# Home half rack with chin-up bar and weight storage

**Who it is for**
- People who lift alone at home, in a garage or spare room. They need to rack a barbell, survive a failed lift, do chin-ups and keep weights off the floor.
- The front stays open, so the lifter can step in.

**Business**
- 5,000 racks a year
- Works cost €200 or less, packed
- Flat-packed, longest piece 2.4 m; two people assemble it with hand tools

**Space and mass**
- Free-standing, within 1.85 m wide by 1.65 m deep
- Room height 2.45 m
- 100 kg or less, empty

**Must fit**
- Olympic barbell: 28 mm shaft, 1,310 mm between collars
- Olympic plates: 50.4 mm bore

**Barbell supports**
- One pair to rack the bar, one pair to catch it. Each pair carries 200 kg anywhere along its length.
- The catching pair also takes 200 kg let go while the bar touches it, and offers at least 220 mm of depth.
- Underside of the bar adjustable from 600 mm or lower to 1,600 mm or higher, in steps of 100 mm or less
- Moved without tools; cannot be knocked out in use

**Chin-ups**
- 140 kg user, steady chin-ups
- Grip 28 to 36 mm thick, at least 1.9 m up, 900 mm clear width

**Storage**
- 160 kg of plates, 600 mm of stack in all, kept from sliding off
- 100 kg of dumbbells spread along 1 m

**Steadiness**
- No tipping with the bar on either pair and nothing stored, or with plates stored on one side only
- Steady under a 200 N sideways push at 1.5 m

**Environment**
- Unheated garage, sweat, finished floors that must not be marked

## Design

## What the loads ask for

I rate everything above the brief: 2,230 N (227 kg) on each pair of catches, 1,560 N on the chin-up bar, 445 N on each of four storage posts and 1,200 N on the dumbbell tray.

The hardest case is the bar lying against the lip of the long safety catches, 256 mm ahead of the uprights' faces. Each catch then puts 1,115 N x 0.256 m = 285 Nm into its upright. A bar let go while touching doubles that.

## An open front that cannot tip

| Choice | Alternative | Why it loses |
|---|---|---|
| Two tall front uprights, two short rear ones | Four tall uprights, braced at the top too | About 15 kg more tube and flanges: some 102 kg |
| 2 mm tube walls | 3 mm | Adds about 24 kg: some 111 kg |
| Catch hooked behind the upright | Pin with a spring latch | More parts and cost; the pin carries all the moment |
| Slim post in a plastic sleeve | 50 mm steel tube | Its hole leaves only 12 mm of wall each side |
| Tray with folded edges | Flat 4 mm sheet | 264 MPa at 100 kg spread; S235 yields at 235 |

The uprights stand 1,150 mm apart between centres. The catches measure 1,225 mm over their outsides, leaving 42 mm to each barbell collar.

The floor rails carry the feet 540 mm ahead of the front uprights. The bar's farthest position is 293 mm ahead, so its weight stays inside the feet without ballast.

Rail, front upright, rear upright and side brace close a loop on each side. Gussets stiffen the front corners. Two diagonals from the rear uprights to the cross brace resist side sway.

## Catches that lock by hanging

Each front upright has fifteen 26 mm holes at 90 mm pitch, from 588 to 1,848 mm high. A 25 mm pin passes through both walls. To move a catch, the user swings it inward a quarter turn, pulls it out and puts it in another hole. Let go, it hangs down, and a folded wrap plate lies behind the upright. Gravity does the latching, so there is no spring to buy or fit.

The hook also carries load. With 200 kg let go, a pin working alone would see 502 Nm / 1,534 mm³ = 327 MPa, against 345 for S355 at this thickness. The hook has 1.5 mm of play; a heavy bar closes it, and hook and back plate then share the moment. I estimate an equal split, still to be tested. The 8 mm back plate depends on it: passing the whole moment from arm to pin, it would see 502 Nm / 800 mm³ = 628 MPa against 355; at an equal split, 314.

The safety arm is 75 x 50 x 2 tube: 2,230 N x 248 mm / 7,880 mm³ = 70 MPa at its root when a rated bar is let go.

## Hanging from the top

The chin-up bar is 32 x 3 tube, 1,063 mm long, centred 2,118 mm up. Treated as simply supported, it sees 1,560 x 1,063 / 4 / 1,815 = 228 MPa. S235 would leave almost nothing, so bar and flanges are S355. The flanges are 6 mm thick; I estimate 150 to 190 MPa in them.

## Storing weights behind the lifter

Each 25 x 2 post enters the outer wall of a rear upright through the same 26 mm hole size as the catches, and one bolt draws it against the inner wall. With plates spread along it, the post sees about 60 MPa; with all 445 N at the tip, about 130 MPa at its cross hole.

The posts on one side are 470 mm apart, so two 450 mm plates hang one above the other with 20 mm between them. At 430 mm such plates would fit on only one post a side: 358 of 600 mm, 90 of 160 kg. The extra 40 mm of rear upright adds 0.4 kg in all.

A polypropylene sleeve, 50 mm across and 210 mm long, brings the post up to the plates' bore. A set screw bearing through plastic would strain the moulding, so it runs in a steel shaft collar inside the sleeve. Its point sits in the post and its top pins the sleeve. A spring clip holds the plates.

The tray is 4 mm sheet with edges folded to 24 mm. Its 1,200 N spread over a 1,150 mm span gives 172,500 Nmm / 1,280 mm³ = 135 MPa.

## Bolting thin tube

All structural bolts are M10 at 12 Nm, about 6 kN. Gusset bolts pass through welded crush spacers: 6 kN / 141 mm² = 42 MPa. Plates spread the force of the other through bolts. Carriage bolts under the rails have square necks, so their nuts tighten from above.

## Making 5,000 a year to the cost

Two rectangular tube sections cover the frame, apart from the round chin-up bar. One 11.5 mm square punch makes the bolt holes in all blanked plates.

| Pieces | Material | Process and what it asks |
|---|---|---|
| Rails, uprights, braces, diagonals, arms | S235 tube | Saw, drill in jigs; straight pieces, drain openings |
| Posts, handles, crush spacers | S235 round tube | Saw; stock sizes |
| Feet, flanges, gussets, top and end plates, lips, backing plates | S235 sheet | Pierce and blank; rounded corners |
| Angle feet, brackets, saddles | S235 sheet | Blank and fold; holes clear of bends |
| Tray | S235 sheet | Laser cut and fold; open ends |
| Wrap plates | S355MC | Blank and fold; one blank for both hands |
| Back plates | S355 | Laser cut, grind a bevel |
| Chin-up bar, its flanges | S355 | Saw; blank |
| Catch pins, post plugs | S355; S235 | Turn; tap plugs after welding |
| Sleeves | PP | Injection mould; cores need draft |
| Foot and end caps | TPE | Two-plate mould; no side cores |
| Handle grips | TPE | Cut extruded tube |
| Pads, tray mat | Rubber | Steel-rule die; flat sheet |
| Clips | Spring steel | Form wire, zinc plate, bake |

Steel assemblies are MIG welded, then powder coated. Bought parts are 28 M10 x 100 and 4 M10 x 25 socket bolts, 8 carriage bolts, 36 lock nuts, washers, set screws and shaft collars.

## Building it from the floor up

1. Push the carriage bolts up through the rails; set the rails beside the cross brace.
2. Bolt on the rear uprights, then lower the front uprights over their bolts.
3. Fit gussets, side braces and diagonals.
4. Add tray, mat and chin-up bar.
5. Fit posts, sleeves and clips; hang the catches in level pairs.

## Check against the brief

| Target | Verdict |
|---|---|
| Floor space, room height | Met: 1,645 x 1,482 mm, 2,195 mm high |
| Mass | 87 kg estimated; to be weighed |
| Longest piece | Met: 2,127 mm; flat pack still to be laid out |
| Two-person assembly | To be tested |
| Cost | Not costed; two tube sections, one punch size and the latch-free catch serve it, but quotes, packing included, must confirm €200 |
| Barbell and plate fit | Met: 1,225 mm over catches; 50 mm sleeves |
| 200 kg on either pair, and let go | Arm met: 70 of 235 MPa. Pin 327 of 345 alone, but the back plate fails without the hook: its share must be worked out, and the plate thickened if that falls short; back plate, welds, frame joints and load sharing to be tested |
| Surviving a failed lift | Missed when a heavy bar truly drops onto the safety arms' tips: they bend |
| Catch depth | Met: 259 mm |
| Bar heights | Met: underside 536 to 1,796 mm, 90 mm steps |
| Tool-free, captive | Met: swing and pull; hook behind upright |
| Chin-up load | Bar met for static load, 228 of 355 MPa; fatigue at its welded ends to be worked out; flanges to be tested |
| Chin-up grip | Met: 32 mm thick, 2,118 mm up, 1,063 mm clear |
| Plates | Met, with 450 mm plates too: 180 kg, about 179 mm a post beside the clip, 716 mm in all; clip grip to be tested |
| Dumbbells | Met: 135 MPa at 122 kg spread; 1,120 mm mat |
| Tipping | Met: bar 247 mm inside the feet; one side's plates at the tips give 174 Nm against 531 Nm from the rack's weight |
| Sideways push | Tipping met, 300 against 531 Nm; steadiness to be tested |
| Damp, sweat, floor marks | Powder coat and soft feet; to be tested |

Weak spots that stay open; the model still has the unstrengthened safety catches:

- A heavy bar truly dropped onto the safety arms' tips will bend them. Before release the safety catches must be strengthened until even a bent one holds the bar clear of the lifter; drop height and sizes have to be worked out and proved by drop tests, at some cost in steel.
- Under the through bolts without spacers, the tube faces sink by an estimated 1 mm at 12 Nm, so these bolts must not be tightened further. The pack needs a torque-limiting key, or these bolts need spacers too; the model has neither.
- The tray's rating needs a spread load: 1,200 N in the middle gives up to 270 MPa by the simple-beam sum, over the yield of 235. It needs deeper edges or a marked limit for loads in the middle.

design.py (build123d, millimetres) builds the pieces and their assembly, and ends with product, the parts list, where each made piece names the folder of its shop programs. Its other words: bodies: what moves as one, the first standing still; joins: how the copies of a body hold; joints: a tree, each at 0 in the pose drawn; after: joints that move first; holds_by: the pair that keeps a setting, or hand, or load; stops: copies that meet at the end of a range; order: each copy with the way it comes from, and how far; show: about six seconds of the product at work; comes_out: pulls right out; carries: the load of its use; yearly: how many are made in a year; spec: the ratings, loads, sizes and flows of such a product; turn: leaves its place by turning.

FILE: design.py
"""Half rack with chin-up bar, plate storage and dumbbell tray."""
from collections import defaultdict
from math import acos, asin, atan2, cos, degrees, hypot, radians, sin, tan

from build123d import *


# Stock
TUBE, TUBE_LOW, TUBE_R = 75, 50, 5  # sections 75 x 75 and 75 x 50
WALL = 2
PIPE_D, PIPE_WALL = 25, 2  # posts and handles
PLATE, FLANGE, TRAY_T, RUBBER = 3, 4, 4, 3  # thicknesses
CORNER_R, PAD_R = 5, 2
FACE = TUBE / 2

# M10 bolting with lock nuts, tightened to 12 Nm. The gusset bolts bear on crush spacers; plates spread the force of the other through bolts
BOLT_D, BOLT_HOLE = 10, 11
SQUARE_W, SQUARE_R = 11.5, 1.5  # one punch for all plates; under the rails it takes a carriage bolt's ISO 8678 neck
UNDER_HOLE = 14  # in the rails' undersides, for those necks and for the heads of the foot caps' pegs
BOLT_PITCH, CROSS_PITCH = 110, 130
BOLT_LENGTHS = {"Long bolt": 100, "Post bolt": 25, "Carriage bolt": 75}
SOCKET_BOLTS = ("Long bolt", "Post bolt")
WASHERS = {"Washer": (20, 2), "Large washer": (38, 2.5)}  # diameter, thickness
LOCK_NUT_H = 10  # DIN 985
SPACER_D, SPACER_WALL, SPACER_SEAT = 18, 3, 18.2  # crush spacers, across the front uprights and the rails
VENT_D, NOTCH_R = 10, 6  # let the wash and the hot air out of welded tubes
DRAIN_Z = 4  # the uprights' notches are holes that break out of the tube's end

# Frame: x = 0 is the middle of the rack, y = 0 the axis of the front uprights
HALF_SPAN = 575
REAR_Y, TRAY_Y = 498, 698
RAIL_L, RAIL_Y, RAIL_SLOPE = 1400, 200, 30
END_PLATE_W, END_PLATE_H = 73, 55
FOOT_W, FOOT_R, FOOT_OFFSET = 100, 10, 688
PEG_D, PEG_PITCH, PEG_HEAD_H = 10, 66, 3
INNER_PEG_PITCH = 30  # this pair lies under the rail, clear of the welds along its sides
PEG_BARB, PEG_PLAY = 0.6, 0.2  # the pegs' heads snap over the foot plate
CAP_FLOOR, CAP_RIM = 14, 3  # keeps the bolt heads under the rails 9 off the floor
RAIL_BOTTOM = CAP_FLOOR + FLANGE
RAIL_TOP = RAIL_BOTTOM + TUBE_LOW
CAP_POCKET, CAP_POCKET_PITCH, CAP_DECK = 23, 25.5, 3  # the cap's ribbed sole
FRONT_L, REAR_L, TOP_PLATE_W = 2120, 890, 73
HOLE_D, HOLE_COUNT, HOLE_PITCH, FIRST_HOLE_Z = 26, 15, 90, RAIL_TOP + 520
FLANGE_L, CROSS_FLANGE_L, BACKING_W = 140, 160, 50
BRACE_Z = RAIL_TOP + 290
DIAGONAL_ANGLE, SADDLE_L = 44, 80
SADDLE_GAP = 76  # room for the coat and the bends' scatter; the bolt closes it
GUSSET_W, GUSSET_EDGE, GUSSET_STEPS = 200, 25, (90, 150)
CHIN_Z, CHIN_D, CHIN_FLANGE = RAIL_TOP + 2050, 32, 6
CHIN_WALL = 3
TRAY_L, TRAY_W, TRAY_H = 1220, 200, 24
MAT_L, MAT_W = 1120, 171

# Catches, measured from the pin
BAR_HOLE, SAFETY_HOLE = 11, 0  # the holes in use, from below
BACK_H, BACK_TOP, BACK_T = 150, 28, 8
BACK_BEVEL = 5  # sheds a bar that is lowered along the upright
PIN_D, PIN_GROOVE = 25, 5  # the pin ends flush with the back plate; its chamfer is the groove of a plug weld
PIN_L, PIN_LEAD, PIN_SEAT = 92, 3, 25.4
ARM_DROP, BAR_ARM_L, SAFETY_ARM_L = 55, 113, 259
ARM_VENT_EDGE = 30
LIP_H, LIP_LEAN, LIP_BELOW = 85, 10, 2
PAD_W, BAR_PAD_L, SAFETY_PAD_L = 64, 105, 251
WRAP_L, WRAP_H, WRAP_T, NOSE_H, NOSE_L, NOSE_R = 126, 70, 5, 42, 40, 20
WRAP_RETURN, WRAP_PLAY = 60, 1.5  # hooks behind the upright: keeps the pin in, and shares a heavy bar's moment with it
HANDLE_L, HANDLE_OFFSET, HANDLE_LEAN = 145, 48, 10
GRIP_D, GRIP_L = 31, 121
GRIP_STRETCH = 1.2  # the grip's bore is this much under the handle
CATCH_FREE, CATCH_OUT = 90, 110  # free to pull at this angle; pull until clear

# Plate storage
POST_ZS = (RAIL_TOP + 390, RAIL_TOP + 860)  # far enough apart for 450 plates on both
POST_L, POST_HOLE = 272, HOLE_D
CROSS_HOLE, CROSS_SEAT = 5, 7  # takes the 4 mm key, which holds the post while it is bolted on; then the set screw's point
PLUG_D, PLUG_L, PLUG_LEAD, PLUG_HEAD_D, PLUG_PROUD, PLUG_MOUTH = 20.5, 20, 1, 22, 3, 13
END_CAP_HEAD, END_CAP_SHANK = 3, 12
RIB_R, RIB_BITE, RIB_PLAY = 1, 0.8, 0.2  # end caps hold by crush ribs that are RIB_BITE over their bore
SLEEVE_D, SLEEVE_L = 50, 210  # takes Olympic plates, bore 50.4
COLLAR_D, COLLAR_L, TIP_L, TIP_D = 62, 8, 5, 40
TIP_CROWN = 0.5  # draft for the end face
SHELL, CORE_DRAFT = 3, 0.5
SLEEVE_BORE, CREST_DRAFT = 26.1, 0.1  # the ribs' crests seat on the post, so they are polished and barely drafted
SLEEVE_RIB_T, SLEEVE_RIB_GAP, SLEEVE_RIB_DRAFT = 1.6, 13.05, 0.25
SET_SCREW_D, SET_SCREW_Z, SET_SCREW_ANGLE = 8, 18, 45
SET_SCREW_L, POINT_L, SET_SCREW_HOLE = 14, 3, 8.5  # DIN 914, 90 degree cone point, tightened to 3 Nm; its top pins the sleeve
HUB_BORE, HUB_D, HUB_L = 26, 40, 16  # a DIN 705 shaft collar inside the sleeve takes the set screw's thrust round the post
HUB_SEAT = 41.6  # wide enough that tightening puts no load on the sleeve
WIRE_D, CLIP_TURNS, CLIP_PITCH, CLIP_BEND_R = 4, 3, 4.5, 10
CLIP_SPREAD, CLIP_REACH, CLIP_OFFSET = 60, 90, 100
CLIP_LOOP_R, CLIP_RETURN = 7, 32  # each leg doubles back as a handle, across the coil's width
CLIP_PRELOAD = 28  # degrees; the free coil closes to a bore of 48.4
COIL_BITE = 0.3  # the coil is drawn this much under the sleeve that it presses on
CLIP_SWINGS = (-3, -22, 9, 9)

# Worked out
RAIL_Z = RAIL_BOTTOM + TUBE_LOW / 2
UPRIGHT_Z, SADDLE_Z = RAIL_TOP + FLANGE, RAIL_TOP + PLATE
INNER_X, OUTER_X = HALF_SPAN - FACE, HALF_SPAN + FACE
RAIL_MID_L = RAIL_L - TUBE_LOW * tan(radians(RAIL_SLOPE))
SPAN_L, CHIN_L = 2 * (INNER_X - FLANGE), 2 * (INNER_X - CHIN_FLANGE)
BRACE_L = REAR_Y - TUBE - 2 * FLANGE
DIAGONAL_L = (BRACE_Z - SADDLE_Z) / sin(radians(DIAGONAL_ANGLE))
DIAGONAL_TIPS = (-TUBE_LOW / 2 * tan(radians(DIAGONAL_ANGLE)), DIAGONAL_L + TUBE_LOW / 2 / tan(radians(DIAGONAL_ANGLE)))
SADDLE_X = INNER_X - PLATE - DIAGONAL_L * cos(radians(DIAGONAL_ANGLE))
HOLE_ZS = [FIRST_HOLE_Z + i * HOLE_PITCH for i in range(HOLE_COUNT)]
GUSSET_Y = FACE - GUSSET_EDGE
GUSSET_RAIL_YS = [GUSSET_Y - step for step in (0, *GUSSET_STEPS)]
GUSSET_UPRIGHT_ZS = [RAIL_Z + step for step in GUSSET_STEPS]
PEGS = [(side * across / 2, end * PEG_PITCH / 2) for across, end in ((PEG_PITCH, 1), (INNER_PEG_PITCH, -1)) for side in (-1, 1)]
PIPE_BORE = PIPE_D - 2 * PIPE_WALL
CROSS_HOLE_Z = TUBE - WALL - PLUG_PROUD + SET_SCREW_Z
GRIP_WALL = (GRIP_D - PIPE_D + GRIP_STRETCH) / 2
ARM_Y, ARM_Z = -FACE - BACK_T, -ARM_DROP - TUBE_LOW / 2
CATCH_SWING = round(degrees(atan2(ARM_DROP, FACE + WRAP_T) + acos(FACE / hypot(ARM_DROP, FACE + WRAP_T))), 1)  # until the wrap plate's edge meets the upright
SLOPE = tan(radians(CORE_DRAFT))
SET_SCREW_TOP = (PIPE_D + SET_SCREW_D - CROSS_SEAT) / 2 + SET_SCREW_L - POINT_L
HUB_SHIFT = (HUB_BORE - PIPE_D) / 2  # the set screw draws the hub against the post's far side
COIL_R = (SLEEVE_D - COIL_BITE + WIRE_D) / 2
CLIP_LEAD = degrees(asin(CLIP_BEND_R / (COIL_R + CLIP_BEND_R)))  # from the coil's end to its leg
CLIP_WRAP = 360 * CLIP_TURNS + CLIP_SPREAD - 2 * CLIP_LEAD
CLIP_LEG = CLIP_REACH - (COIL_R + CLIP_BEND_R) * cos(radians(CLIP_LEAD))
COIL_W = CLIP_PITCH * CLIP_WRAP / 360 + WIRE_D
CLIP_HOME, CLIP_OFF = COLLAR_L + COIL_W / 2 - CLIP_OFFSET, SLEEVE_L + 20 - CLIP_OFFSET  # against the collar; off the tip
SIDES = (-1, 1)
ON_BASE = (Align.CENTER, Align.CENTER, Align.MIN)


def pair(middle, pitch=BOLT_PITCH):
    return [middle - pitch / 2, middle + pitch / 2]


def arm_mid(length):
    """Length of a catch's arm on its centre line."""
    return length - TUBE_LOW / 2 * tan(radians(LIP_LEAN))


# Through bolts of each tube, on its centre line and along each place's z
RAIL_SIDE_BOLTS = [Location((0, y, 0), (0, 90, 0)) for y in pair(REAR_Y, CROSS_PITCH)]
RAIL_SPACERS = [Location((0, y, 0), (0, 90, 0)) for y in GUSSET_RAIL_YS]
RAIL_FLOOR_BOLTS = [Location((0, y, 0), (180, 0, 0)) for y in pair(0) + pair(TRAY_Y)]
SADDLE_BOLTS = [Location((0, y, 0), (0, 90, 0)) for y in pair(0, 2 * SADDLE_X)]
BRACE_BOLTS = [Location((0, 0, z - UPRIGHT_Z), (90, 0, 0)) for z in pair(BRACE_Z)]
FRONT_BOLTS = [*BRACE_BOLTS, *[Location((0, 0, z - UPRIGHT_Z), (0, 90, 0)) for z in pair(CHIN_Z)]]
FRONT_SPACERS = [Location((0, GUSSET_Y, z - UPRIGHT_Z), (0, 90, 0)) for z in GUSSET_UPRIGHT_ZS]
# Centres of the holes in a rail's underside; those for the pegs also drain it before the caps go on
RAIL_UNDER_HOLES = [(x, y, -TUBE_LOW / 2) for x in pair(0, INNER_PEG_PITCH) for y in pair(RAIL_Y, 2 * FOOT_OFFSET - PEG_PITCH)]
RAIL_UNDER_HOLES += [(0, bolt.position.Y, -TUBE_LOW / 2) for bolt in RAIL_FLOOR_BOLTS]


# Shapes that several pieces start from
def box_section(height):
    with BuildSketch() as section:
        RectangleRounded(TUBE, height, TUBE_R)
        offset(amount=-WALL, mode=Mode.SUBTRACT)
    return section.sketch


def low_tube(start, end, start_mitre=0, end_mitre=0):
    """75 x 50 tube along y. A positive mitre moves the top of the cut toward +y."""
    with BuildPart() as tube:
        with BuildSketch(Plane.XZ.offset(TUBE - start)):
            add(box_section(TUBE_LOW))
        extrude(amount=start - end - 2 * TUBE)
        for y, mitre, keep in ((start, start_mitre, Keep.TOP), (end, end_mitre, Keep.BOTTOM)):
            split(bisect_by=Plane((0, y, 0), z_dir=(0, cos(radians(mitre)), -sin(radians(mitre)))), keep=keep)
    return tube.part


def round_tube(diameter, wall, length):
    with BuildPart() as tube:
        Cylinder(diameter / 2, length, align=ON_BASE)
        Hole(diameter / 2 - wall)
    return tube.part


def plate(length, width, thickness, pitch=None, vent=False, corner=CORNER_R):
    """Flat plate on z = 0, with a pair of square bolt holes along x."""
    with BuildPart() as flat:
        with BuildSketch():
            RectangleRounded(length, width, corner)
            if pitch:
                with GridLocations(pitch, 0, 2, 1):
                    RectangleRounded(SQUARE_W, SQUARE_W, SQUARE_R, mode=Mode.SUBTRACT)
            if vent:
                Circle(VENT_D / 2, mode=Mode.SUBTRACT)
        extrude(amount=thickness)
    return flat.part


def angle(width, top, down, thickness):
    """Plate folded round the y axis: one leg lies on z = 0 toward -x, the other hangs on x = 0."""
    with BuildPart() as folded:
        with BuildSketch(Plane.XZ) as section:
            Polygon((-top, 0), (0, 0), (0, -down), (thickness, -down), (thickness, thickness), (-top, thickness), align=None)
            fillet(section.vertices().sort_by_distance((0, 0, 0))[0], thickness)
            fillet(section.vertices().sort_by_distance((thickness, thickness, 0))[0], 2 * thickness)
        extrude(amount=width / 2, both=True)
        fillet(folded.edges().filter_by(Axis.X).group_by(Axis.Z)[0], CORNER_R)
    return folded.part


def channel(length, width, height, thickness):
    """Plate folded to a U along x, its back on z = 0. Outside sizes."""
    with BuildPart() as folded:
        with BuildSketch(Plane.YZ):
            with Locations((0, height)):
                RectangleRounded(width, 2 * height, 2 * thickness)
            offset(amount=-thickness, mode=Mode.SUBTRACT)
        extrude(amount=length / 2, both=True)
        split(bisect_by=Plane.XY.offset(height), keep=Keep.BOTTOM)
        fillet(folded.edges().filter_by(Axis.Y).group_by(Axis.Z)[-1], CORNER_R)
    return folded.part


# Base
def make_base_rail():
    with BuildPart() as rail:
        add(low_tube(*pair(RAIL_Y, RAIL_MID_L), RAIL_SLOPE, -RAIL_SLOPE))
        with Locations(*RAIL_SIDE_BOLTS, *RAIL_FLOOR_BOLTS):
            Hole(BOLT_HOLE / 2)
        with Locations(*RAIL_SPACERS):
            Hole(SPACER_SEAT / 2)
        with Locations(*RAIL_UNDER_HOLES):
            Cylinder(UNDER_HOLE / 2, WALL, align=ON_BASE, mode=Mode.SUBTRACT)
    return rail.part


def make_end_plate():
    return plate(END_PLATE_W, END_PLATE_H, PLATE, corner=PLATE)


def make_foot_plate():
    with BuildPart() as foot:
        add(plate(FOOT_W, FOOT_W, FLANGE, corner=FOOT_R))
        with Locations(*PEGS):
            Hole(PEG_D / 2)
    return foot.part


def make_foot_cap():
    """Soft shoe. The foot plate lies on z = 0, inside the rim and under the heads of four hollow pegs."""
    neck = FLANGE + PEG_PLAY
    with BuildPart() as cap:
        with BuildSketch() as outline:
            RectangleRounded(FOOT_W + 2 * CAP_RIM, FOOT_W + 2 * CAP_RIM, FOOT_R + CAP_RIM)
        extrude(amount=FLANGE, taper=2)
        extrude(outline.sketch, amount=-CAP_FLOOR, taper=2)
        with BuildSketch():
            RectangleRounded(FOOT_W, FOOT_W, FOOT_R)
        extrude(amount=FLANGE, taper=-2, mode=Mode.SUBTRACT)
        with Locations(*PEGS):
            Cylinder((PEG_D - PEG_PLAY) / 2, neck, align=ON_BASE)
            with Locations((0, 0, neck)):
                Cone(PEG_D / 2 + PEG_BARB, PEG_D / 2 - 1.5, PEG_HEAD_H, align=ON_BASE)
        with BuildSketch(Plane.XY.offset(-CAP_FLOOR)):
            with GridLocations(CAP_POCKET_PITCH, CAP_POCKET_PITCH, 4, 4):
                RectangleRounded(CAP_POCKET, CAP_POCKET, 2)
            RectangleRounded(FOOT_W - 1, FOOT_W - 1, FOOT_R, mode=Mode.INTERSECT)
        extrude(amount=CAP_FLOOR - CAP_DECK, taper=2, mode=Mode.SUBTRACT)
        with BuildSketch(Plane.XY.offset(-CAP_DECK)):
            with Locations(*PEGS):
                Circle(PEG_D / 3)
        extrude(amount=CAP_DECK + neck + 1, taper=3, mode=Mode.SUBTRACT)
    return cap.part


def make_cross_brace():
    with BuildPart() as brace:
        add(low_tube(*pair(0, SPAN_L)))
        with Locations(*SADDLE_BOLTS):
            Hole(BOLT_HOLE / 2)
    return brace.part


def make_cross_flange():
    return plate(CROSS_FLANGE_L, TUBE_LOW, FLANGE, CROSS_PITCH, vent=True)


def make_backing_plate():
    return plate(FLANGE_L, BACKING_W, PLATE, BOLT_PITCH)


def make_gusset():
    """The corner bolt is at the origin; the upright's bolts lie along y, the rail's along -x."""
    near, far = GUSSET_EDGE, GUSSET_W - GUSSET_EDGE
    with BuildPart() as gusset:
        with BuildSketch() as outline:
            Polygon((near, -near), (near, far), (-near, far), (-far, near), (-far, -near), align=None)
            fillet(outline.vertices(), CORNER_R)
            with Locations((0, 0), *[(0, step) for step in GUSSET_STEPS], *[(-step, 0) for step in GUSSET_STEPS]):
                RectangleRounded(SQUARE_W, SQUARE_W, SQUARE_R, mode=Mode.SUBTRACT)
        extrude(amount=PLATE)
    return gusset.part


def make_tray():
    with BuildPart() as tray:
        add(channel(TRAY_L, TRAY_W, TRAY_H, TRAY_T))
        with GridLocations(2 * HALF_SPAN, BOLT_PITCH, 2, 2):
            Hole(BOLT_HOLE / 2)
    return tray.part


def make_tray_mat():
    return plate(MAT_L, MAT_W, RUBBER, corner=PAD_R)


# Uprights and braces
def make_front_upright():
    with BuildPart() as upright:
        extrude(box_section(TUBE), amount=FRONT_L)
        with Locations(*[Location((0, 0, z - UPRIGHT_Z), (90, 0, 0)) for z in HOLE_ZS]):
            Hole(HOLE_D / 2)
        with Locations(*FRONT_BOLTS):
            Hole(BOLT_HOLE / 2)
        with Locations(*FRONT_SPACERS):
            Hole(SPACER_SEAT / 2)
        with Locations(Location((0, 0, DRAIN_Z), (90, 0, 0))):
            Hole(BOLT_HOLE / 2)
    return upright.part


def make_crush_spacer():
    """Welded into both walls of a front upright or rail, flush with its faces."""
    return round_tube(SPACER_D, SPACER_WALL, TUBE)


def make_upright_foot():
    return plate(FLANGE_L, TUBE, FLANGE, BOLT_PITCH)


def make_top_plate():
    return plate(TOP_PLATE_W, TOP_PLATE_W, PLATE, vent=True, corner=TUBE_R - 1)


def make_rear_upright():
    """The posts enter through the +x wall and are bolted to the -x wall."""
    with BuildPart() as upright:
        extrude(box_section(TUBE), amount=REAR_L)
        with Locations(*BRACE_BOLTS):
            Hole(BOLT_HOLE / 2)
        with Locations(*[Location((0, 0, z - UPRIGHT_Z), (0, 90, 0)) for z in POST_ZS]):
            Hole(BOLT_HOLE / 2)
            Cylinder(POST_HOLE / 2, FACE, align=ON_BASE, mode=Mode.SUBTRACT)
        with Locations(Location((0, 0, DRAIN_Z), (90, 0, 0))):
            Hole(BOLT_HOLE / 2)
    return upright.part


def make_angle_foot():
    with BuildPart() as foot:
        add(angle(CROSS_FLANGE_L, TUBE, TUBE_LOW, FLANGE))
        fillet(foot.edges().filter_by(Axis.Z).group_by(Axis.X)[0], CORNER_R)
        with BuildSketch(Plane.YZ):
            with Locations(*[(y, -TUBE_LOW / 2) for y in pair(0, CROSS_PITCH)]):
                RectangleRounded(SQUARE_W, SQUARE_W, SQUARE_R)
        extrude(amount=FLANGE, mode=Mode.SUBTRACT)
    return foot.part


def make_side_brace():
    return low_tube(0, BRACE_L)


def make_flange():
    """Ends of the side braces."""
    return plate(FLANGE_L, TUBE, FLANGE, BOLT_PITCH, vent=True)


def make_diagonal():
    with BuildPart() as diagonal:
        add(low_tube(0, DIAGONAL_L, -DIAGONAL_ANGLE, 90 - DIAGONAL_ANGLE))
        with Locations(*[(0, y, 0) for y in DIAGONAL_TIPS]):
            Hole(NOTCH_R)
    return diagonal.part


def make_diagonal_bracket():
    with BuildPart() as bracket:
        add(angle(FLANGE_L, TUBE, TUBE, PLATE))
        fillet(bracket.edges().filter_by(Axis.Z).group_by(Axis.X)[0], CORNER_R)
        with Locations((-FACE, 0, 0)):
            Hole(VENT_D / 2)
        with BuildSketch(Plane.YZ):
            with Locations(*[(y, -FACE) for y in pair(0)]):
                RectangleRounded(SQUARE_W, SQUARE_W, SQUARE_R)
        extrude(amount=PLATE, mode=Mode.SUBTRACT)
    return bracket.part


def make_saddle():
    with BuildPart() as saddle:
        add(channel(SADDLE_L, SADDLE_GAP + 2 * PLATE, TUBE_LOW + PLATE, PLATE))
        with BuildSketch(Plane.XZ):
            with Locations((0, PLATE + TUBE_LOW / 2)):
                RectangleRounded(SQUARE_W, SQUARE_W, SQUARE_R)
        extrude(amount=TUBE, both=True, mode=Mode.SUBTRACT)
    return saddle.part


def make_chin_bar():
    return round_tube(CHIN_D, CHIN_WALL, CHIN_L)


def make_chin_flange():
    return plate(FLANGE_L, TUBE, CHIN_FLANGE, BOLT_PITCH, vent=True)


# Catches
def make_back_plate():
    with BuildPart() as back:
        with Locations((0, BACK_TOP - BACK_H / 2)):
            add(plate(TUBE, BACK_H, BACK_T))
        Hole(PIN_SEAT / 2)
        split(bisect_by=Plane((0, BACK_TOP - BACK_BEVEL, BACK_T), z_dir=(0, 1, 1)), keep=Keep.BOTTOM)
    return back.part


def make_catch_pin():
    with BuildPart() as pin:
        Cylinder(PIN_D / 2, PIN_L, align=ON_BASE)
        chamfer(pin.edges().sort_by(Axis.Z)[-1], PIN_LEAD)
        chamfer(pin.edges().sort_by(Axis.Z)[0], PIN_GROOVE)
    return pin.part


def wrap_nose(side):
    """Corners of the wrap plate's front end, from its top edge to its bottom edge."""
    top = -side * WRAP_H / 2
    return [(-WRAP_L, top), (-WRAP_L, top + side * NOSE_H), (NOSE_L - WRAP_L, -top)]


def wrap_plate(side):
    """Lies on the upright's inner face and hooks behind it. Both hands come from one blank."""
    nose = wrap_nose(side)
    with BuildPart() as wrap:
        add(angle(WRAP_H, WRAP_L, WRAP_RETURN, WRAP_T))
        with BuildSketch() as outline:
            Polygon((WRAP_T, nose[0][1]), *nose, (WRAP_T, nose[-1][1]), align=None)
            fillet(outline.vertices().filter_by_position(Axis.X, -WRAP_L, 0), NOSE_R)
        extrude(amount=WRAP_RETURN, both=True, mode=Mode.INTERSECT)
    return wrap.part


def make_left_wrap_plate():
    return wrap_plate(-1)


def make_right_wrap_plate():
    return wrap_plate(1)

def arm_vents(length):
    return [-ARM_VENT_EDGE, ARM_VENT_EDGE - length]


def catch_arm(length):
    with BuildPart() as arm:
        add(low_tube(-arm_mid(length), 0, -LIP_LEAN))
        with Locations(*[(0, y, 0) for y in arm_vents(length)]):
            Cylinder(VENT_D / 2, TUBE_LOW, align=ON_BASE, mode=Mode.SUBTRACT)
    return arm.part

def make_bar_arm():
    return catch_arm(BAR_ARM_L)


def make_safety_arm():
    return catch_arm(SAFETY_ARM_L)


def make_lip():
    return plate(TUBE, LIP_H, FLANGE, corner=FLANGE)


def make_bar_pad():
    return plate(BAR_PAD_L, PAD_W, RUBBER, corner=PAD_R)


def make_safety_pad():
    return plate(SAFETY_PAD_L, PAD_W, RUBBER, corner=PAD_R)


def make_handle():
    """The free end is on z = 0; the mitred end goes under the arm."""
    with BuildPart() as handle:
        add(round_tube(PIPE_D, PIPE_WALL, HANDLE_L + PIPE_D))
        split(bisect_by=Plane.XY.offset(HANDLE_L).rotated((HANDLE_LEAN, 0, 0)), keep=Keep.BOTTOM)
    return handle.part


def make_handle_grip():
    return round_tube(GRIP_D, GRIP_WALL, GRIP_L)


def make_end_cap():
    """Hollow plug for the 25 tube; its head bears on z = 0."""
    shank, wall = (PIPE_BORE - RIB_PLAY) / 2, 2
    with BuildPart() as cap:
        with BuildSketch(Plane.XZ):
            Polygon((0, END_CAP_HEAD - wall), (shank - wall - 0.2, END_CAP_HEAD - wall), (shank - wall, -END_CAP_SHANK),
                    (shank - 0.6, -END_CAP_SHANK), (shank - SLOPE * (END_CAP_SHANK - 2), 2 - END_CAP_SHANK), (shank, 0), (PIPE_D / 2, 0),
                    (PIPE_D / 2, 1), (PIPE_D / 2 - 2, END_CAP_HEAD), (0, END_CAP_HEAD), align=None)
        revolve(axis=Axis.Z)
        with BuildSketch():
            with PolarLocations((PIPE_BORE + RIB_BITE) / 2 - RIB_R, 8):
                Circle(RIB_R)
        extrude(amount=3 - END_CAP_SHANK, taper=CORE_DRAFT)
    return cap.part


# Plate storage
def make_post():
    with BuildPart() as post:
        add(round_tube(PIPE_D, PIPE_WALL, POST_L))
        with Locations(Location((PIPE_D / 2, 0, CROSS_HOLE_Z), (0, 90, 0))):
            CounterSinkHole(CROSS_HOLE / 2, CROSS_SEAT / 2, counter_sink_angle=90)
    return post.part


def make_post_plug():
    """Tapped M10 for the post bolt, which the countersink leads in. Its head seats on the end of the post."""
    with BuildPart() as plug:
        Cylinder(PLUG_D / 2, PLUG_L, align=ON_BASE)
        chamfer(plug.edges().sort_by(Axis.Z)[-1], PLUG_LEAD)
        Cylinder(PLUG_HEAD_D / 2, PLUG_PROUD, align=ON_BASE)
        with Locations(Rot(180, 0, 0)):
            CounterSinkHole(BOLT_D / 2, PLUG_MOUTH / 2, counter_sink_angle=90)
    return plug.part


def sleeve_outside():
    r, collar = SLEEVE_D / 2, COLLAR_D / 2
    with BuildPart() as outside:
        with BuildSketch(Plane.XZ):
            Polygon((0, 0), (collar, 0), (collar, COLLAR_L - 1), (r, COLLAR_L), (r, SLEEVE_L - TIP_L),
                    (TIP_D / 2, SLEEVE_L - TIP_CROWN), (0, SLEEVE_L), align=None)
        revolve(axis=Axis.Z)
    return outside.part


def sleeve_hollow():
    """Nine-sided, with a flat under the set screw's hole. Three pairs of ribs lie on the post;
    at the mouth they step back to take the hub, and stop it in line with that hole."""
    inner, mouth, start, roof = SLEEVE_D / 2 - SHELL, COLLAR_D / 2 - SHELL, COLLAR_L - SHELL, SLEEVE_L - TIP_CROWN - SHELL
    with BuildPart() as hollow:
        with BuildSketch(Plane.XY.offset(start)):
            RegularPolygon(inner, 9, major_radius=False, rotation=20)
        extrude(amount=roof - start, taper=CORE_DRAFT)
        with BuildSketch(Plane.XY.offset(start)):
            with PolarLocations(inner - 5, 3):
                with GridLocations(0, SLEEVE_RIB_GAP + SLEEVE_RIB_T, 1, 2):
                    Rectangle(inner - 4, SLEEVE_RIB_T)
        extrude(amount=roof, taper=-SLEEVE_RIB_DRAFT, mode=Mode.SUBTRACT)
        with BuildSketch():
            Circle(HUB_SEAT / 2)
        extrude(amount=SET_SCREW_Z + HUB_L / 2, taper=CORE_DRAFT)
        with BuildSketch():
            RegularPolygon(SLEEVE_BORE / 2, 15, major_radius=False)  # one side for each crest to lie on
        extrude(amount=roof, taper=CREST_DRAFT)
        Cone(mouth, mouth - 0.2, start, align=ON_BASE)
    return hollow.part


def make_sleeve():
    with BuildPart() as sleeve:
        add(sleeve_outside())
        add(sleeve_hollow(), mode=Mode.SUBTRACT)
        with Locations(Location((0, 0, SET_SCREW_Z), (0, 90, 0))):
            Cylinder(SET_SCREW_HOLE / 2, SLEEVE_D / 2, align=ON_BASE, mode=Mode.SUBTRACT)
    return sleeve.part


def clip_path():
    """Centre line of a spring clip. Its legs have passed each other, so squeezing them opens the coil."""
    height = CLIP_PITCH * CLIP_WRAP / 360
    coil = Helix(CLIP_PITCH, height, COIL_R, center=(0, 0, -height / 2), lefthand=True).rotate(Axis.Z, CLIP_SPREAD / 2 - CLIP_LEAD)
    legs = []
    for end, sign in ((0, -1), (1, 1)):
        start, tangent = coil @ end, (coil % end) * sign
        flat = Plane(start, x_dir=(tangent.X, tangent.Y, 0), z_dir=(0, 0, sign))
        bend = flat * JernArc((0, 0), (1, 0), CLIP_BEND_R, 90 - CLIP_LEAD)
        tip, way, across = bend @ 1 + (bend % 1) * CLIP_LEG, bend % 1, Vector(0, 0, -sign * 2 * CLIP_LOOP_R)
        legs.append([bend, Line(bend @ 1, tip), TangentArc(tip, tip + across, tangent=way), Line(tip + across, tip + across - way * CLIP_RETURN)])
    return coil, legs


def make_spring_clip():
    coil, legs = clip_path()
    with BuildPart() as clip:
        with BuildSketch(Plane(legs[0][-1] @ 1, z_dir=legs[0][-1] % 1)):
            Circle(WIRE_D / 2)
        sweep(path=Wire([e for part in (*legs[0][::-1], coil, *legs[1]) for e in part.edges()]))
    return clip.part


# Bought fasteners
def make_socket_bolt(length):
    with BuildPart() as bolt:
        Cylinder(8, BOLT_D, align=ON_BASE)
        chamfer(bolt.edges().sort_by(Axis.Z)[-1], 1)
        with BuildSketch():
            Circle(BOLT_D / 2)
        extrude(amount=-length)
        with BuildSketch(Plane.XY.offset(BOLT_D)):
            RegularPolygon(4, 6, major_radius=False)
        extrude(amount=-5.5, mode=Mode.SUBTRACT)
    return bolt.part


def make_carriage_bolt():
    with BuildPart() as bolt:
        Cylinder(22.3 / 2, 5.8, align=ON_BASE)
        fillet(bolt.edges().sort_by(Axis.Z)[-1], 5)
        with BuildSketch():
            RectangleRounded(10.5, 10.5, SQUARE_R)
        extrude(amount=-4)
        with BuildSketch():
            Circle(BOLT_D / 2)
        extrude(amount=-BOLT_LENGTHS["Carriage bolt"])
    return bolt.part


def make_lock_nut():
    with BuildPart() as nut:
        with BuildSketch():
            RegularPolygon(8.5, 6, major_radius=False)
        extrude(amount=7.5)
        Cylinder(8, LOCK_NUT_H, align=ON_BASE)
        chamfer(nut.edges().sort_by(Axis.Z)[-1], 1)
        Hole(BOLT_D / 2)
    return nut.part


def make_shaft_collar():
    """The sleeve's hub, tapped along +x for the set screw."""
    with BuildPart() as hub:
        Cylinder(HUB_D / 2, HUB_L)
        Hole(HUB_BORE / 2)
        with Locations(Rot(0, 90, 0)):
            Cylinder(SET_SCREW_D / 2, HUB_D / 2, align=ON_BASE, mode=Mode.SUBTRACT)
    return hub.part


def make_washer(diameter, thickness):
    return round_tube(diameter, (diameter - 10.5) / 2, thickness)


def make_set_screw():
    with BuildPart() as screw:
        with BuildSketch():
            Circle(SET_SCREW_D / 2)
        extrude(amount=-SET_SCREW_L)
        chamfer(screw.edges().sort_by(Axis.Z)[0], POINT_L)
        with BuildSketch():
            RegularPolygon(2, 6, major_radius=False)
        extrude(amount=-5, mode=Mode.SUBTRACT)
    return screw.part


# Places. Side -1 is on the left, seen from the front.
UP, DOWN, FRONT, REAR = (0, 0, 1), (0, 0, -1), (0, -1, 0), (0, 1, 0)


def on(origin, z_dir, x_dir=None):
    return Plane(origin, x_dir=x_dir, z_dir=z_dir).location


def lip_place(length):
    return Pos(0, ARM_Y - arm_mid(length), ARM_Z) * Rot(90 + LIP_LEAN, 0, 0) * Pos(0, LIP_H / 2 - LIP_BELOW - TUBE_LOW / 2 / cos(radians(LIP_LEAN)))


def pad_place(length):
    return Pos(0, ARM_Y - length / 2, -ARM_DROP) * Rot(0, 0, 90)


def wrap_place(side):
    return on((-side * FACE, FACE + WRAP_PLAY, -ARM_DROP - WRAP_H / 2), (-side, 0, 0), REAR)


RAILS = [Pos(side * HALF_SPAN, 0, RAIL_Z) for side in SIDES]
FRONT_UPRIGHTS = [Pos(side * HALF_SPAN, 0, UPRIGHT_Z) for side in SIDES]
REAR_UPRIGHTS = [on((side * HALF_SPAN, REAR_Y, UPRIGHT_Z), UP, (side, 0, 0)) for side in SIDES]
CROSS_BRACE = Location((0, REAR_Y, RAIL_Z), (0, 0, 90))
RAIL_ENDS = [(side, end) for side in SIDES for end in SIDES]
FEET = [on((side * HALF_SPAN, RAIL_Y + end * FOOT_OFFSET, CAP_FLOOR), UP, (end, 0, 0)) for side, end in RAIL_ENDS]
CATCHES = [Pos(side * HALF_SPAN, 0, HOLE_ZS[hole]) for hole in (BAR_HOLE, SAFETY_HOLE) for side in SIDES]
BAR_CATCHES, SAFETY_CATCHES = CATCHES[:2], CATCHES[2:]
HANDLES = [catch * Pos(0, ARM_Y - HANDLE_OFFSET, -ARM_DROP - TUBE_LOW) * Rot(-HANDLE_LEAN, 0, 0) * Pos(0, 0, -HANDLE_L) for catch in BAR_CATCHES]
POST_SEATS = [(side, z) for side in SIDES for z in POST_ZS]
SCREW_WAY = (0, -cos(radians(SET_SCREW_ANGLE)), sin(radians(SET_SCREW_ANGLE)))
PLUGS = [on((side * (INNER_X + WALL), REAR_Y, z), (side, 0, 0), SCREW_WAY) for side, z in POST_SEATS]
SLEEVES = [on((side * OUTER_X, REAR_Y, z), (side, 0, 0), SCREW_WAY) for side, z in POST_SEATS]
CLIPS = [on((side * (OUTER_X + CLIP_OFFSET), REAR_Y, z), (1, 0, 0), DOWN) * Rot(0, 0, swing) for (side, z), swing in zip(POST_SEATS, CLIP_SWINGS)]
fasteners = defaultdict(list)  # name: places of bolts, nuts and washers, filled joint by joint below


# Order of assembly, which also places the fasteners
def put(copies, way, travel=60, **more):
    return {"put": copies if isinstance(copies, list) else [copies], "from": list(way), "travel": travel, **more}


def fit(name, points, way, lift=0, travel=20):
    """Places one fastener over each point, and returns the step that puts them in."""
    first = len(fasteners[name]) + 1
    fasteners[name] += [on(Vector(point) + Vector(way) * lift, way, UP if way[2] == 0 else REAR) for point in points]
    return put([f"{name}-{first + i}" for i in range(len(points))], way, travel)


def nuts(points, way, lift=0, washer="Washer"):
    return [fit(washer, points, way, lift), fit("Lock nut", points, way, lift + WASHERS[washer][1])]


def bolted(bolt, points, way, grip=None, head_washer="Washer", nut_washer="Washer"):
    """A set of bolts whose heads face one way, with their washers and nuts."""
    steps = [fit(head_washer, points, way)] if head_washer else []
    steps.append(fit(bolt, points, way, WASHERS[head_washer][1] if head_washer else 0, BOLT_LENGTHS[bolt] + 5))
    return steps + nuts(points, tuple(-Vector(way)), grip, nut_washer) if grip else steps


def group(name, first, *steps):
    return {"group": name, "steps": [{"put": [first]}, *steps]}


def spacer_copies(n):
    """The crush spacers of one side: the front upright's, then the rail's."""
    return [f"Crush spacer-{2 * n - k}" for k in (1, 0)], [f"Crush spacer-{3 * n + k}" for k in (2, 3, 4)]


def side_groups(n, side):
    """The weldments of one side, with what goes on them before the frame is set up."""
    a, b = 2 * n - 1, 2 * n
    in_upright, in_rail = spacer_copies(n)
    return [group(f"rail {n}", f"Base rail-{n}", put(in_rail, (side, 0, 0), 80),
                  put([f"Foot plate-{a}", f"Foot plate-{b}"], DOWN), put(f"End plate-{a}", FRONT), put(f"End plate-{b}", REAR),
                  put([f"Foot cap-{a}", f"Foot cap-{b}"], DOWN),
                  put([f"Backing plate-{n}", f"Backing plate-{n + 2}"], DOWN),  # with their bolts, before the rail is laid on the floor
                  *bolted("Carriage bolt", [(side * HALF_SPAN, y, RAIL_BOTTOM - PLATE) for y in pair(0) + pair(TRAY_Y)], DOWN, head_washer=None)),
            group(f"front upright {n}", f"Front upright-{n}", put(in_upright, (side, 0, 0), 80),
                  put(f"Upright foot-{n}", DOWN), put(f"Top plate-{n}", UP)),
            group(f"rear upright {n}", f"Rear upright-{n}", put(f"Angle foot-{n}", DOWN), put(f"Top plate-{n + 2}", UP)),
            group(f"side brace {n}", f"Side brace-{n}", put(f"Flange-{n}", FRONT), put(f"Flange-{n + 2}", REAR)),
            group(f"diagonal {n}", f"Diagonal-{n}", put(f"Diagonal bracket-{n}", (side, 0, 0)), put(f"Saddle-{n}", DOWN))]


def catch_copies(n):
    """Catches 1 and 2 hold the bar, 3 and 4 are the safety catches."""
    kind, k = ("Bar", n) if n < 3 else ("Safety", n - 2)
    wrap = f"{'Left' if n % 2 else 'Right'} wrap plate-{(n + 1) // 2}"
    handle = [f"Handle-{n}", f"Handle grip-{n}", f"End cap-{n + 4}"] if n < 3 else []
    return [f"Back plate-{n}", f"Catch pin-{n}", f"{kind} arm-{k}", f"Lip-{n}", wrap, f"{kind} pad-{k}", *handle]


def catch_group(n, side):
    back, pin, arm, lip, wrap, pad, *handle = catch_copies(n)
    along = (0, -sin(radians(HANDLE_LEAN)), -cos(radians(HANDLE_LEAN)))
    handle = [put(copy, along, HANDLE_L) for copy in handle]
    return group(f"catch {n}", back, put(pin, REAR), put(arm, FRONT), put(lip, FRONT), put(wrap, (-side, 0, 0), 80), *handle[:1], put(pad, UP), *handle[1:])


NUMBERED_SIDES = list(enumerate(SIDES, 1))
NUMBERED_CATCHES = list(enumerate(SIDES * 2, 1))
NUMBERED_POSTS = list(enumerate(POST_SEATS, 1))
CLAMP = PLATE + TUBE + FLANGE  # grip of the side braces' bolts

order = [g for n, side in NUMBERED_SIDES for g in side_groups(n, side)]
order += [group("cross brace", "Cross brace-1", put("Cross flange-1", (-1, 0, 0)), put("Cross flange-2", (1, 0, 0))),
          group("chin-up bar", "Chin bar-1", put("Chin flange-1", (-1, 0, 0)), put("Chin flange-2", (1, 0, 0))),
          {"put": ["@cross brace"]}]
for n, side in NUMBERED_SIDES:
    x, out = side * HALF_SPAN, (side, 0, 0)
    skin = side * (OUTER_X + PLATE)
    order += [put(f"@rail {n}", out), put(f"@rear upright {n}", UP),
              *bolted("Long bolt", [(side * (OUTER_X + FLANGE), y, RAIL_Z) for y in pair(REAR_Y, CROSS_PITCH)], out, TUBE + 2 * FLANGE),
              put(f"@front upright {n}", UP), *nuts([(x, y, UPRIGHT_Z) for y in pair(0)], UP),
              put(f"Gusset-{n}", out),
              *bolted("Long bolt", [(skin, y, RAIL_Z) for y in GUSSET_RAIL_YS] + [(skin, GUSSET_Y, z) for z in GUSSET_UPRIGHT_ZS],
                      out, PLATE + TUBE, nut_washer="Large washer"),
              put(f"@side brace {n}", out, 100), put(f"Backing plate-{n + 4}", FRONT),
              *bolted("Long bolt", [(x, -FACE - PLATE, z) for z in pair(BRACE_Z)], FRONT, CLAMP),
              put(f"@diagonal {n}", UP, 700),
              *bolted("Long bolt", [(x, REAR_Y + FACE + PLATE, z) for z in pair(BRACE_Z)], REAR, CLAMP),
              *bolted("Long bolt", [(side * SADDLE_X, REAR_Y + SADDLE_GAP / 2 + PLATE, RAIL_Z)], REAR, SADDLE_GAP + 2 * PLATE)]
order += [put("Tray-1", UP), *nuts([(side * HALF_SPAN, y, RAIL_TOP + TRAY_T) for side in SIDES for y in pair(TRAY_Y)], UP),
          put("Tray mat-1", UP), put("@chin-up bar", UP, 160)]
for n, side in NUMBERED_SIDES:
    order += [put(f"Backing plate-{n + 6}", (side, 0, 0)),
              *bolted("Long bolt", [(side * (OUTER_X + PLATE), 0, z) for z in pair(CHIN_Z)], (side, 0, 0), PLATE + TUBE + CHIN_FLANGE)]
for n, (side, z) in NUMBERED_POSTS:
    out, inward = (side, 0, 0), (-side, 0, 0)
    order += [group(f"post {n}", f"Post-{n}", put(f"Post plug-{n}", inward), put(f"End cap-{n}", out)),
              put(f"@post {n}", out, 100),
              *bolted("Post bolt", [(side * INNER_X, REAR_Y, z)], inward, head_washer="Large washer"),
              group(f"sleeve {n}", f"Sleeve-{n}", put(f"Shaft collar-{n}", inward)),
              put(f"@sleeve {n}", out, SLEEVE_L + 10),
              fit("Set screw", [(side * (OUTER_X + SET_SCREW_Z), REAR_Y, z)], SCREW_WAY, SET_SCREW_TOP),
              put(f"Spring clip-{n}", out, CLIP_OFF)]
for n, side in NUMBERED_CATCHES:
    order += [catch_group(n, side),
              put(f"@catch {n}", FRONT, CATCH_OUT, turn={"at": list(CATCHES[n - 1].position), "axis": FRONT, "angle": -side * CATCH_FREE})]

if __name__ == "__main__":
    rail, end_plate, foot_plate, foot_cap = make_base_rail(), make_end_plate(), make_foot_plate(), make_foot_cap()
    cross_flange, backing, gusset, flange = make_cross_flange(), make_backing_plate(), make_gusset(), make_flange()
    front, rear, top_plate, spacer = make_front_upright(), make_rear_upright(), make_top_plate(), make_crush_spacer()
    upright_foot, angle_foot, side_brace = make_upright_foot(), make_angle_foot(), make_side_brace()
    diagonal, bracket, saddle = make_diagonal(), make_diagonal_bracket(), make_saddle()
    back_plate, pin, lip = make_back_plate(), make_catch_pin(), make_lip()
    left_wrap, right_wrap = make_left_wrap_plate(), make_right_wrap_plate()
    bar_arm, safety_arm, bar_pad, safety_pad = make_bar_arm(), make_safety_arm(), make_bar_pad(), make_safety_pad()
    handle, handle_grip, end_cap = make_handle(), make_handle_grip(), make_end_cap()
    post, plug, sleeve, hub = make_post(), make_post_plug(), make_sleeve(), make_shaft_collar()
    clip, chin_flange = make_spring_clip(), make_chin_flange()
    hardware = {name: make_socket_bolt(BOLT_LENGTHS[name]) for name in SOCKET_BOLTS}
    hardware |= {name: make_washer(*sizes) for name, sizes in WASHERS.items()}
    hardware |= {"Carriage bolt": make_carriage_bolt(), "Lock nut": make_lock_nut(), "Set screw": make_set_screw()}

    def all_of(name):
        return [place * hardware[name] for place in fasteners[name]]

    assembly = Compound(children=[
        *[place * rail for place in RAILS],  # Base rail
        *[Pos(s * HALF_SPAN, RAIL_Y + e * RAIL_MID_L / 2, RAIL_Z) * Rot(e * (RAIL_SLOPE - 90), 0, 0) * end_plate for s, e in RAIL_ENDS],  # End plate
        *[place * foot_plate for place in FEET],  # Foot plate
        *[place * foot_cap for place in FEET],  # Foot cap
        CROSS_BRACE * make_cross_brace(),  # Cross brace-1
        *[on((s * INNER_X, REAR_Y, RAIL_Z), (-s, 0, 0), REAR) * cross_flange for s in SIDES],  # Cross flange
        *[place * front for place in FRONT_UPRIGHTS],  # Front upright
        *[place * bolt * Pos(0, 0, -FACE) * spacer for place in FRONT_UPRIGHTS for bolt in FRONT_SPACERS],  # Crush spacer
        *[place * bolt * Pos(0, 0, -FACE) * spacer for place in RAILS for bolt in RAIL_SPACERS],  # Crush spacer
        *[on((s * HALF_SPAN, 0, RAIL_TOP), UP, REAR) * upright_foot for s in SIDES],  # Upright foot
        *[place * rear for place in REAR_UPRIGHTS],  # Rear upright
        *[on((s * OUTER_X, REAR_Y, RAIL_TOP), UP, (s, 0, 0)) * angle_foot for s in SIDES],  # Angle foot

        *[Pos(s * HALF_SPAN, y, UPRIGHT_Z + length) * top_plate for y, length in ((0, FRONT_L), (REAR_Y, REAR_L)) for s in SIDES],  # Top plate
        *[on((x, GUSSET_Y, RAIL_Z), (1, 0, 0), REAR) * gusset for x in (-OUTER_X - PLATE, OUTER_X)],  # Gusset
        *[Pos(s * HALF_SPAN, FACE + FLANGE, BRACE_Z) * side_brace for s in SIDES],  # Side brace

        *[on((s * HALF_SPAN, y, BRACE_Z), way, UP) * flange for y, way in ((FACE, REAR), (REAR_Y - FACE, FRONT)) for s in SIDES],  # Flange
        *[on((s * INNER_X, 0, CHIN_Z), (-s, 0, 0), UP) * chin_flange for s in SIDES],  # Chin flange
        on((-CHIN_L / 2, 0, CHIN_Z), (1, 0, 0)) * make_chin_bar(),  # Chin bar-1
        *[Location((s * (INNER_X - PLATE), REAR_Y, BRACE_Z), (0, 0, s * 90)) * Rot(-DIAGONAL_ANGLE, 0, 0) * diagonal for s in SIDES],  # Diagonal
        *[on((s * INNER_X, REAR_Y + FACE, BRACE_Z), (-s, 0, 0), REAR) * bracket for s in SIDES],  # Diagonal bracket
        *[on((s * SADDLE_X, REAR_Y, SADDLE_Z), DOWN, (1, 0, 0)) * saddle for s in SIDES],  # Saddle
        *[on((s * HALF_SPAN, y, RAIL_BOTTOM), DOWN, REAR) * backing for y in (0, TRAY_Y) for s in SIDES],  # Backing plate
        *[on((s * HALF_SPAN, -FACE, BRACE_Z), FRONT, UP) * backing for s in SIDES],  # Backing plate
        *[on((s * OUTER_X, 0, CHIN_Z), (s, 0, 0), UP) * backing for s in SIDES],  # Backing plate
        Pos(0, TRAY_Y, RAIL_TOP) * make_tray(),  # Tray-1
        Pos(0, TRAY_Y, RAIL_TOP + TRAY_T) * make_tray_mat(),  # Tray mat-1
        *[catch * Plane.XZ.offset(FACE).location * back_plate for catch in CATCHES],  # Back plate
        *[catch * on((0, ARM_Y, 0), REAR) * pin for catch in CATCHES],  # Catch pin
        *[catch * Pos(0, ARM_Y, ARM_Z) * bar_arm for catch in BAR_CATCHES],  # Bar arm
        *[catch * Pos(0, ARM_Y, ARM_Z) * safety_arm for catch in SAFETY_CATCHES],  # Safety arm
        *[catch * lip_place(BAR_ARM_L) * lip for catch in BAR_CATCHES],  # Lip
        *[catch * lip_place(SAFETY_ARM_L) * lip for catch in SAFETY_CATCHES],  # Lip
        *[catch * wrap_place(-1) * left_wrap for catch in CATCHES[0::2]],  # Left wrap plate
        *[catch * wrap_place(1) * right_wrap for catch in CATCHES[1::2]],  # Right wrap plate
        *[catch * pad_place(BAR_ARM_L) * bar_pad for catch in BAR_CATCHES],  # Bar pad
        *[catch * pad_place(SAFETY_ARM_L) * safety_pad for catch in SAFETY_CATCHES],  # Safety pad
        *[place * handle for place in HANDLES],  # Handle
        *[place * handle_grip for place in HANDLES],  # Handle grip
        *[place * plug for place in PLUGS],  # Post plug
        *[place * Pos(0, 0, PLUG_PROUD) * post for place in PLUGS],  # Post
        *[place * Pos(0, 0, PLUG_PROUD + POST_L) * end_cap for place in PLUGS],  # End cap
        *[place * Rot(180, 0, 0) * end_cap for place in HANDLES],  # End cap
        *[place * sleeve for place in SLEEVES],  # Sleeve
        *[place * Pos(HUB_SHIFT, 0, SET_SCREW_Z) * hub for place in SLEEVES],  # Shaft collar
        *[place * clip for place in CLIPS],  # Spring clip
        *all_of("Long bolt"),  # Long bolt
        *all_of("Post bolt"),  # Post bolt
        *all_of("Carriage bolt"),  # Carriage bolt
        *all_of("Lock nut"),  # Lock nut
        *all_of("Washer"),  # Washer
        *all_of("Large washer"),  # Large washer
        *all_of("Set screw"),  # Set screw
    ])


def made(names, material, finish, **more):
    return {name: {"folder": name.lower().replace(" ", "_"), "material": material, "finish": finish, **more} for name in names}


STEEL, STRONG_STEEL, PAINT = "mild steel S235", "structural steel S355", "light grey paint"
# Steel is MIG welded before the powder coat; the welds at the ends of the catch pins and crush spacers are ground flush.
# The weld beads are not drawn
joins = [["Cross brace-1", f"Cross flange-{n}", "weld"] for n in (1, 2)]
for n in (1, 2):
    joins += [[a, b, "weld"] for a, b in (
        (f"Front upright-{n}", f"Upright foot-{n}"), (f"Front upright-{n}", f"Top plate-{n}"),
        (f"Rear upright-{n}", f"Angle foot-{n}"), (f"Rear upright-{n}", f"Top plate-{n + 2}"),
        (f"Side brace-{n}", f"Flange-{n}"), (f"Side brace-{n}", f"Flange-{n + 2}"), ("Chin bar-1", f"Chin flange-{n}"),
        (f"Diagonal-{n}", f"Diagonal bracket-{n}"), (f"Diagonal-{n}", f"Saddle-{n}"), (f"Bar arm-{n}", f"Handle-{n}"))]
    joins += [[f"{tube}-{n}", copy, "weld"] for tube, copies in zip(("Front upright", "Base rail"), spacer_copies(n)) for copy in copies]
    joins += [[f"Handle grip-{n}", f"Handle-{n}", "press"], [f"End cap-{n + 4}", f"Handle-{n}", "press"]]
for n in (1, 2, 3, 4):
    back, pin, arm, lip, wrap, pad = catch_copies(n)[:6]
    joins += [[a, b, "weld"] for a, b in (
        (f"Base rail-{(n + 1) // 2}", f"End plate-{n}"), (f"Base rail-{(n + 1) // 2}", f"Foot plate-{n}"),
        (back, pin), (back, arm), (arm, lip), (arm, wrap), (back, wrap), (f"Post-{n}", f"Post plug-{n}"))]
    joins += [[pad, arm, "glue"], [f"Foot cap-{n}", f"Foot plate-{n}", "snap"], [f"End cap-{n}", f"Post-{n}", "press"]]
joins += [["Tray mat-1", "Tray-1", "glue"]]  # mat and pads have an adhesive back

product = {
    "name": "Half rack with chin-up bar and plate storage",
    "yearly": 5000,
    "pieces": {
        **made(["Base rail", "End plate", "Foot plate", "Cross brace", "Cross flange", "Front upright", "Upright foot", "Rear upright",
                "Angle foot", "Top plate", "Gusset", "Side brace", "Flange", "Diagonal", "Diagonal bracket", "Saddle",
                "Backing plate", "Tray", "Bar arm", "Safety arm", "Lip", "Handle", "Post", "Crush spacer"], STEEL, PAINT),
        # The wrap plates are bent to the upright's corner radius, and so are of the cold-forming grade S355MC
        **made(["Chin bar", "Chin flange", "Back plate", "Catch pin", "Left wrap plate", "Right wrap plate"], STRONG_STEEL, PAINT),
        **made(["Post plug"], STEEL, PAINT, threads=[{"male": False, "d": BOLT_D, "pitch": 1.5, "from": [0, 0, 0], "to": [0, 0, PLUG_L]}]),
        **made(["Tray mat", "Bar pad", "Safety pad"], "rubber", "black rubber"),
        **made(["Foot cap", "End cap", "Handle grip"], "TPE", "black rubber"),
        **made(["Sleeve"], "PP", "dark grey plastic"),
        **made(["Spring clip"], "spring steel", "zinc steel", flexible=True),
        **{name: {"bought": f"ISO4762 M10x{BOLT_LENGTHS[name]}", "finish": "zinc steel"} for name in SOCKET_BOLTS},
        "Carriage bolt": {"bought": "cup head bolt M10 x 75, head and short square neck as ISO 8678", "material": "steel", "finish": "zinc steel",
                          "threads": [{"male": True, "d": BOLT_D, "pitch": 1.5, "from": [0, 0, 26 - BOLT_LENGTHS["Carriage bolt"]], "to": [0, 0, -BOLT_LENGTHS["Carriage bolt"]]}]},
        "Lock nut": {"bought": "nylon-insert lock nut DIN 985 M10, class 8", "material": "steel", "finish": "zinc steel",
                     "threads": [{"male": False, "d": BOLT_D, "pitch": 1.5, "from": [0, 0, 0], "to": [0, 0, LOCK_NUT_H]}]},
        "Washer": {"bought": "ISO7089 M10"},
        "Large washer": {"bought": "mudguard washer 10.5 x 38 x 2.5", "material": "steel", "finish": "zinc steel"},
        "Set screw": {"bought": f"cone point set screw M{SET_SCREW_D} x {SET_SCREW_L}, DIN 914", "material": "steel", "finish": "blackened steel",
                      "threads": [{"male": True, "d": SET_SCREW_D, "pitch": 1.25, "from": [0, 0, 0], "to": [0, 0, POINT_L - SET_SCREW_L]}]},
        "Shaft collar": {"bought": f"shaft collar DIN 705 A, {HUB_BORE} x {HUB_D} x {HUB_L}, tapped M{SET_SCREW_D}", "material": "steel", "finish": "zinc steel",
                         "threads": [{"male": False, "d": SET_SCREW_D, "pitch": 1.25, "from": [HUB_BORE / 2, 0, 0], "to": [HUB_D / 2, 0, 0]}]},
    },
    "bodies": {"frame": [],
               **{f"catch {n}": catch_copies(n) for n, _ in NUMBERED_CATCHES},
               **{f"clip {n}": [f"Spring clip-{n}"] for n, _ in NUMBERED_POSTS}},
    "joins": joins,
    "joints": [
        # A catch swings inward about its pin until the wrap plate is clear, and then pulls out forward.
        # Pulled out, it goes into any of the upright's 15 holes; its joint stands at one of them
        *[{"name": f"catch {n}", "type": "turn-slide", "on": "frame", "moves": f"catch {n}", "at": list(CATCHES[n - 1].position), "axis": FRONT,
           "range": {"turn": sorted([0, -side * CATCH_SWING]), "slide": [0, CATCH_OUT]},
           "after": {f"catch {n}.turn": -side * CATCH_FREE}, "comes_out": True, "holds_by": "hand"}
          for n, side in NUMBERED_CATCHES],
        # A clip slides on its sleeve while its handles are squeezed, and grips when they are let go.
        *[{"name": f"clip {n}", "type": "slide", "on": "frame", "moves": f"clip {n}", "at": list(CLIPS[n - 1].position), "axis": [side, 0, 0],
           "range": [CLIP_HOME, CLIP_OFF], "comes_out": True, "holds_by": [f"Spring clip-{n}", f"Sleeve-{n}"]} for n, (side, _) in NUMBERED_POSTS],
    ],
    "stops": [{"joint": f"catch {n}.turn", "at": at, "between": [catch_copies(n)[4], f"Front upright-{2 - n % 2}"]}
              for n, side in NUMBERED_CATCHES for at in (0, -side * CATCH_SWING)],
    "order": order,
    "show": [{"move": {f"catch {n}.turn": -side * CATCH_FREE for n, side in NUMBERED_CATCHES}, "seconds": 1.2},
             {"move": {f"catch {n}.slide": CATCH_OUT for n, _ in NUMBERED_CATCHES}, "seconds": 0.9},
             {"move": {f"catch {n}.slide": 0 for n, _ in NUMBERED_CATCHES}, "seconds": 0.9},
             {"move": {f"catch {n}.turn": 0 for n, _ in NUMBERED_CATCHES}, "seconds": 1},
             {"move": {f"clip {n}": CLIP_OFF for n, _ in NUMBERED_POSTS}, "seconds": 1},
             {"move": {f"clip {n}": 0 for n, _ in NUMBERED_POSTS}, "seconds": 1}],
    "carries": [{"on": ["Bar pad-1", "Bar pad-2"], "newtons": 2230}, {"on": ["Safety pad-1", "Safety pad-2"], "newtons": 2230},
                {"on": ["Chin bar-1"], "newtons": 1560}, {"on": ["Tray mat-1"], "newtons": 1200},
                *[{"on": [f"Sleeve-{n}", f"Sleeve-{n + 1}"], "newtons": 2 * 445} for n in (1, 3)]],
    "spec": {"size": [2 * (OUTER_X + SLEEVE_L), 2 * (FOOT_OFFSET + CAP_RIM) + FOOT_W, UPRIGHT_Z + FRONT_L + PLATE]},
}
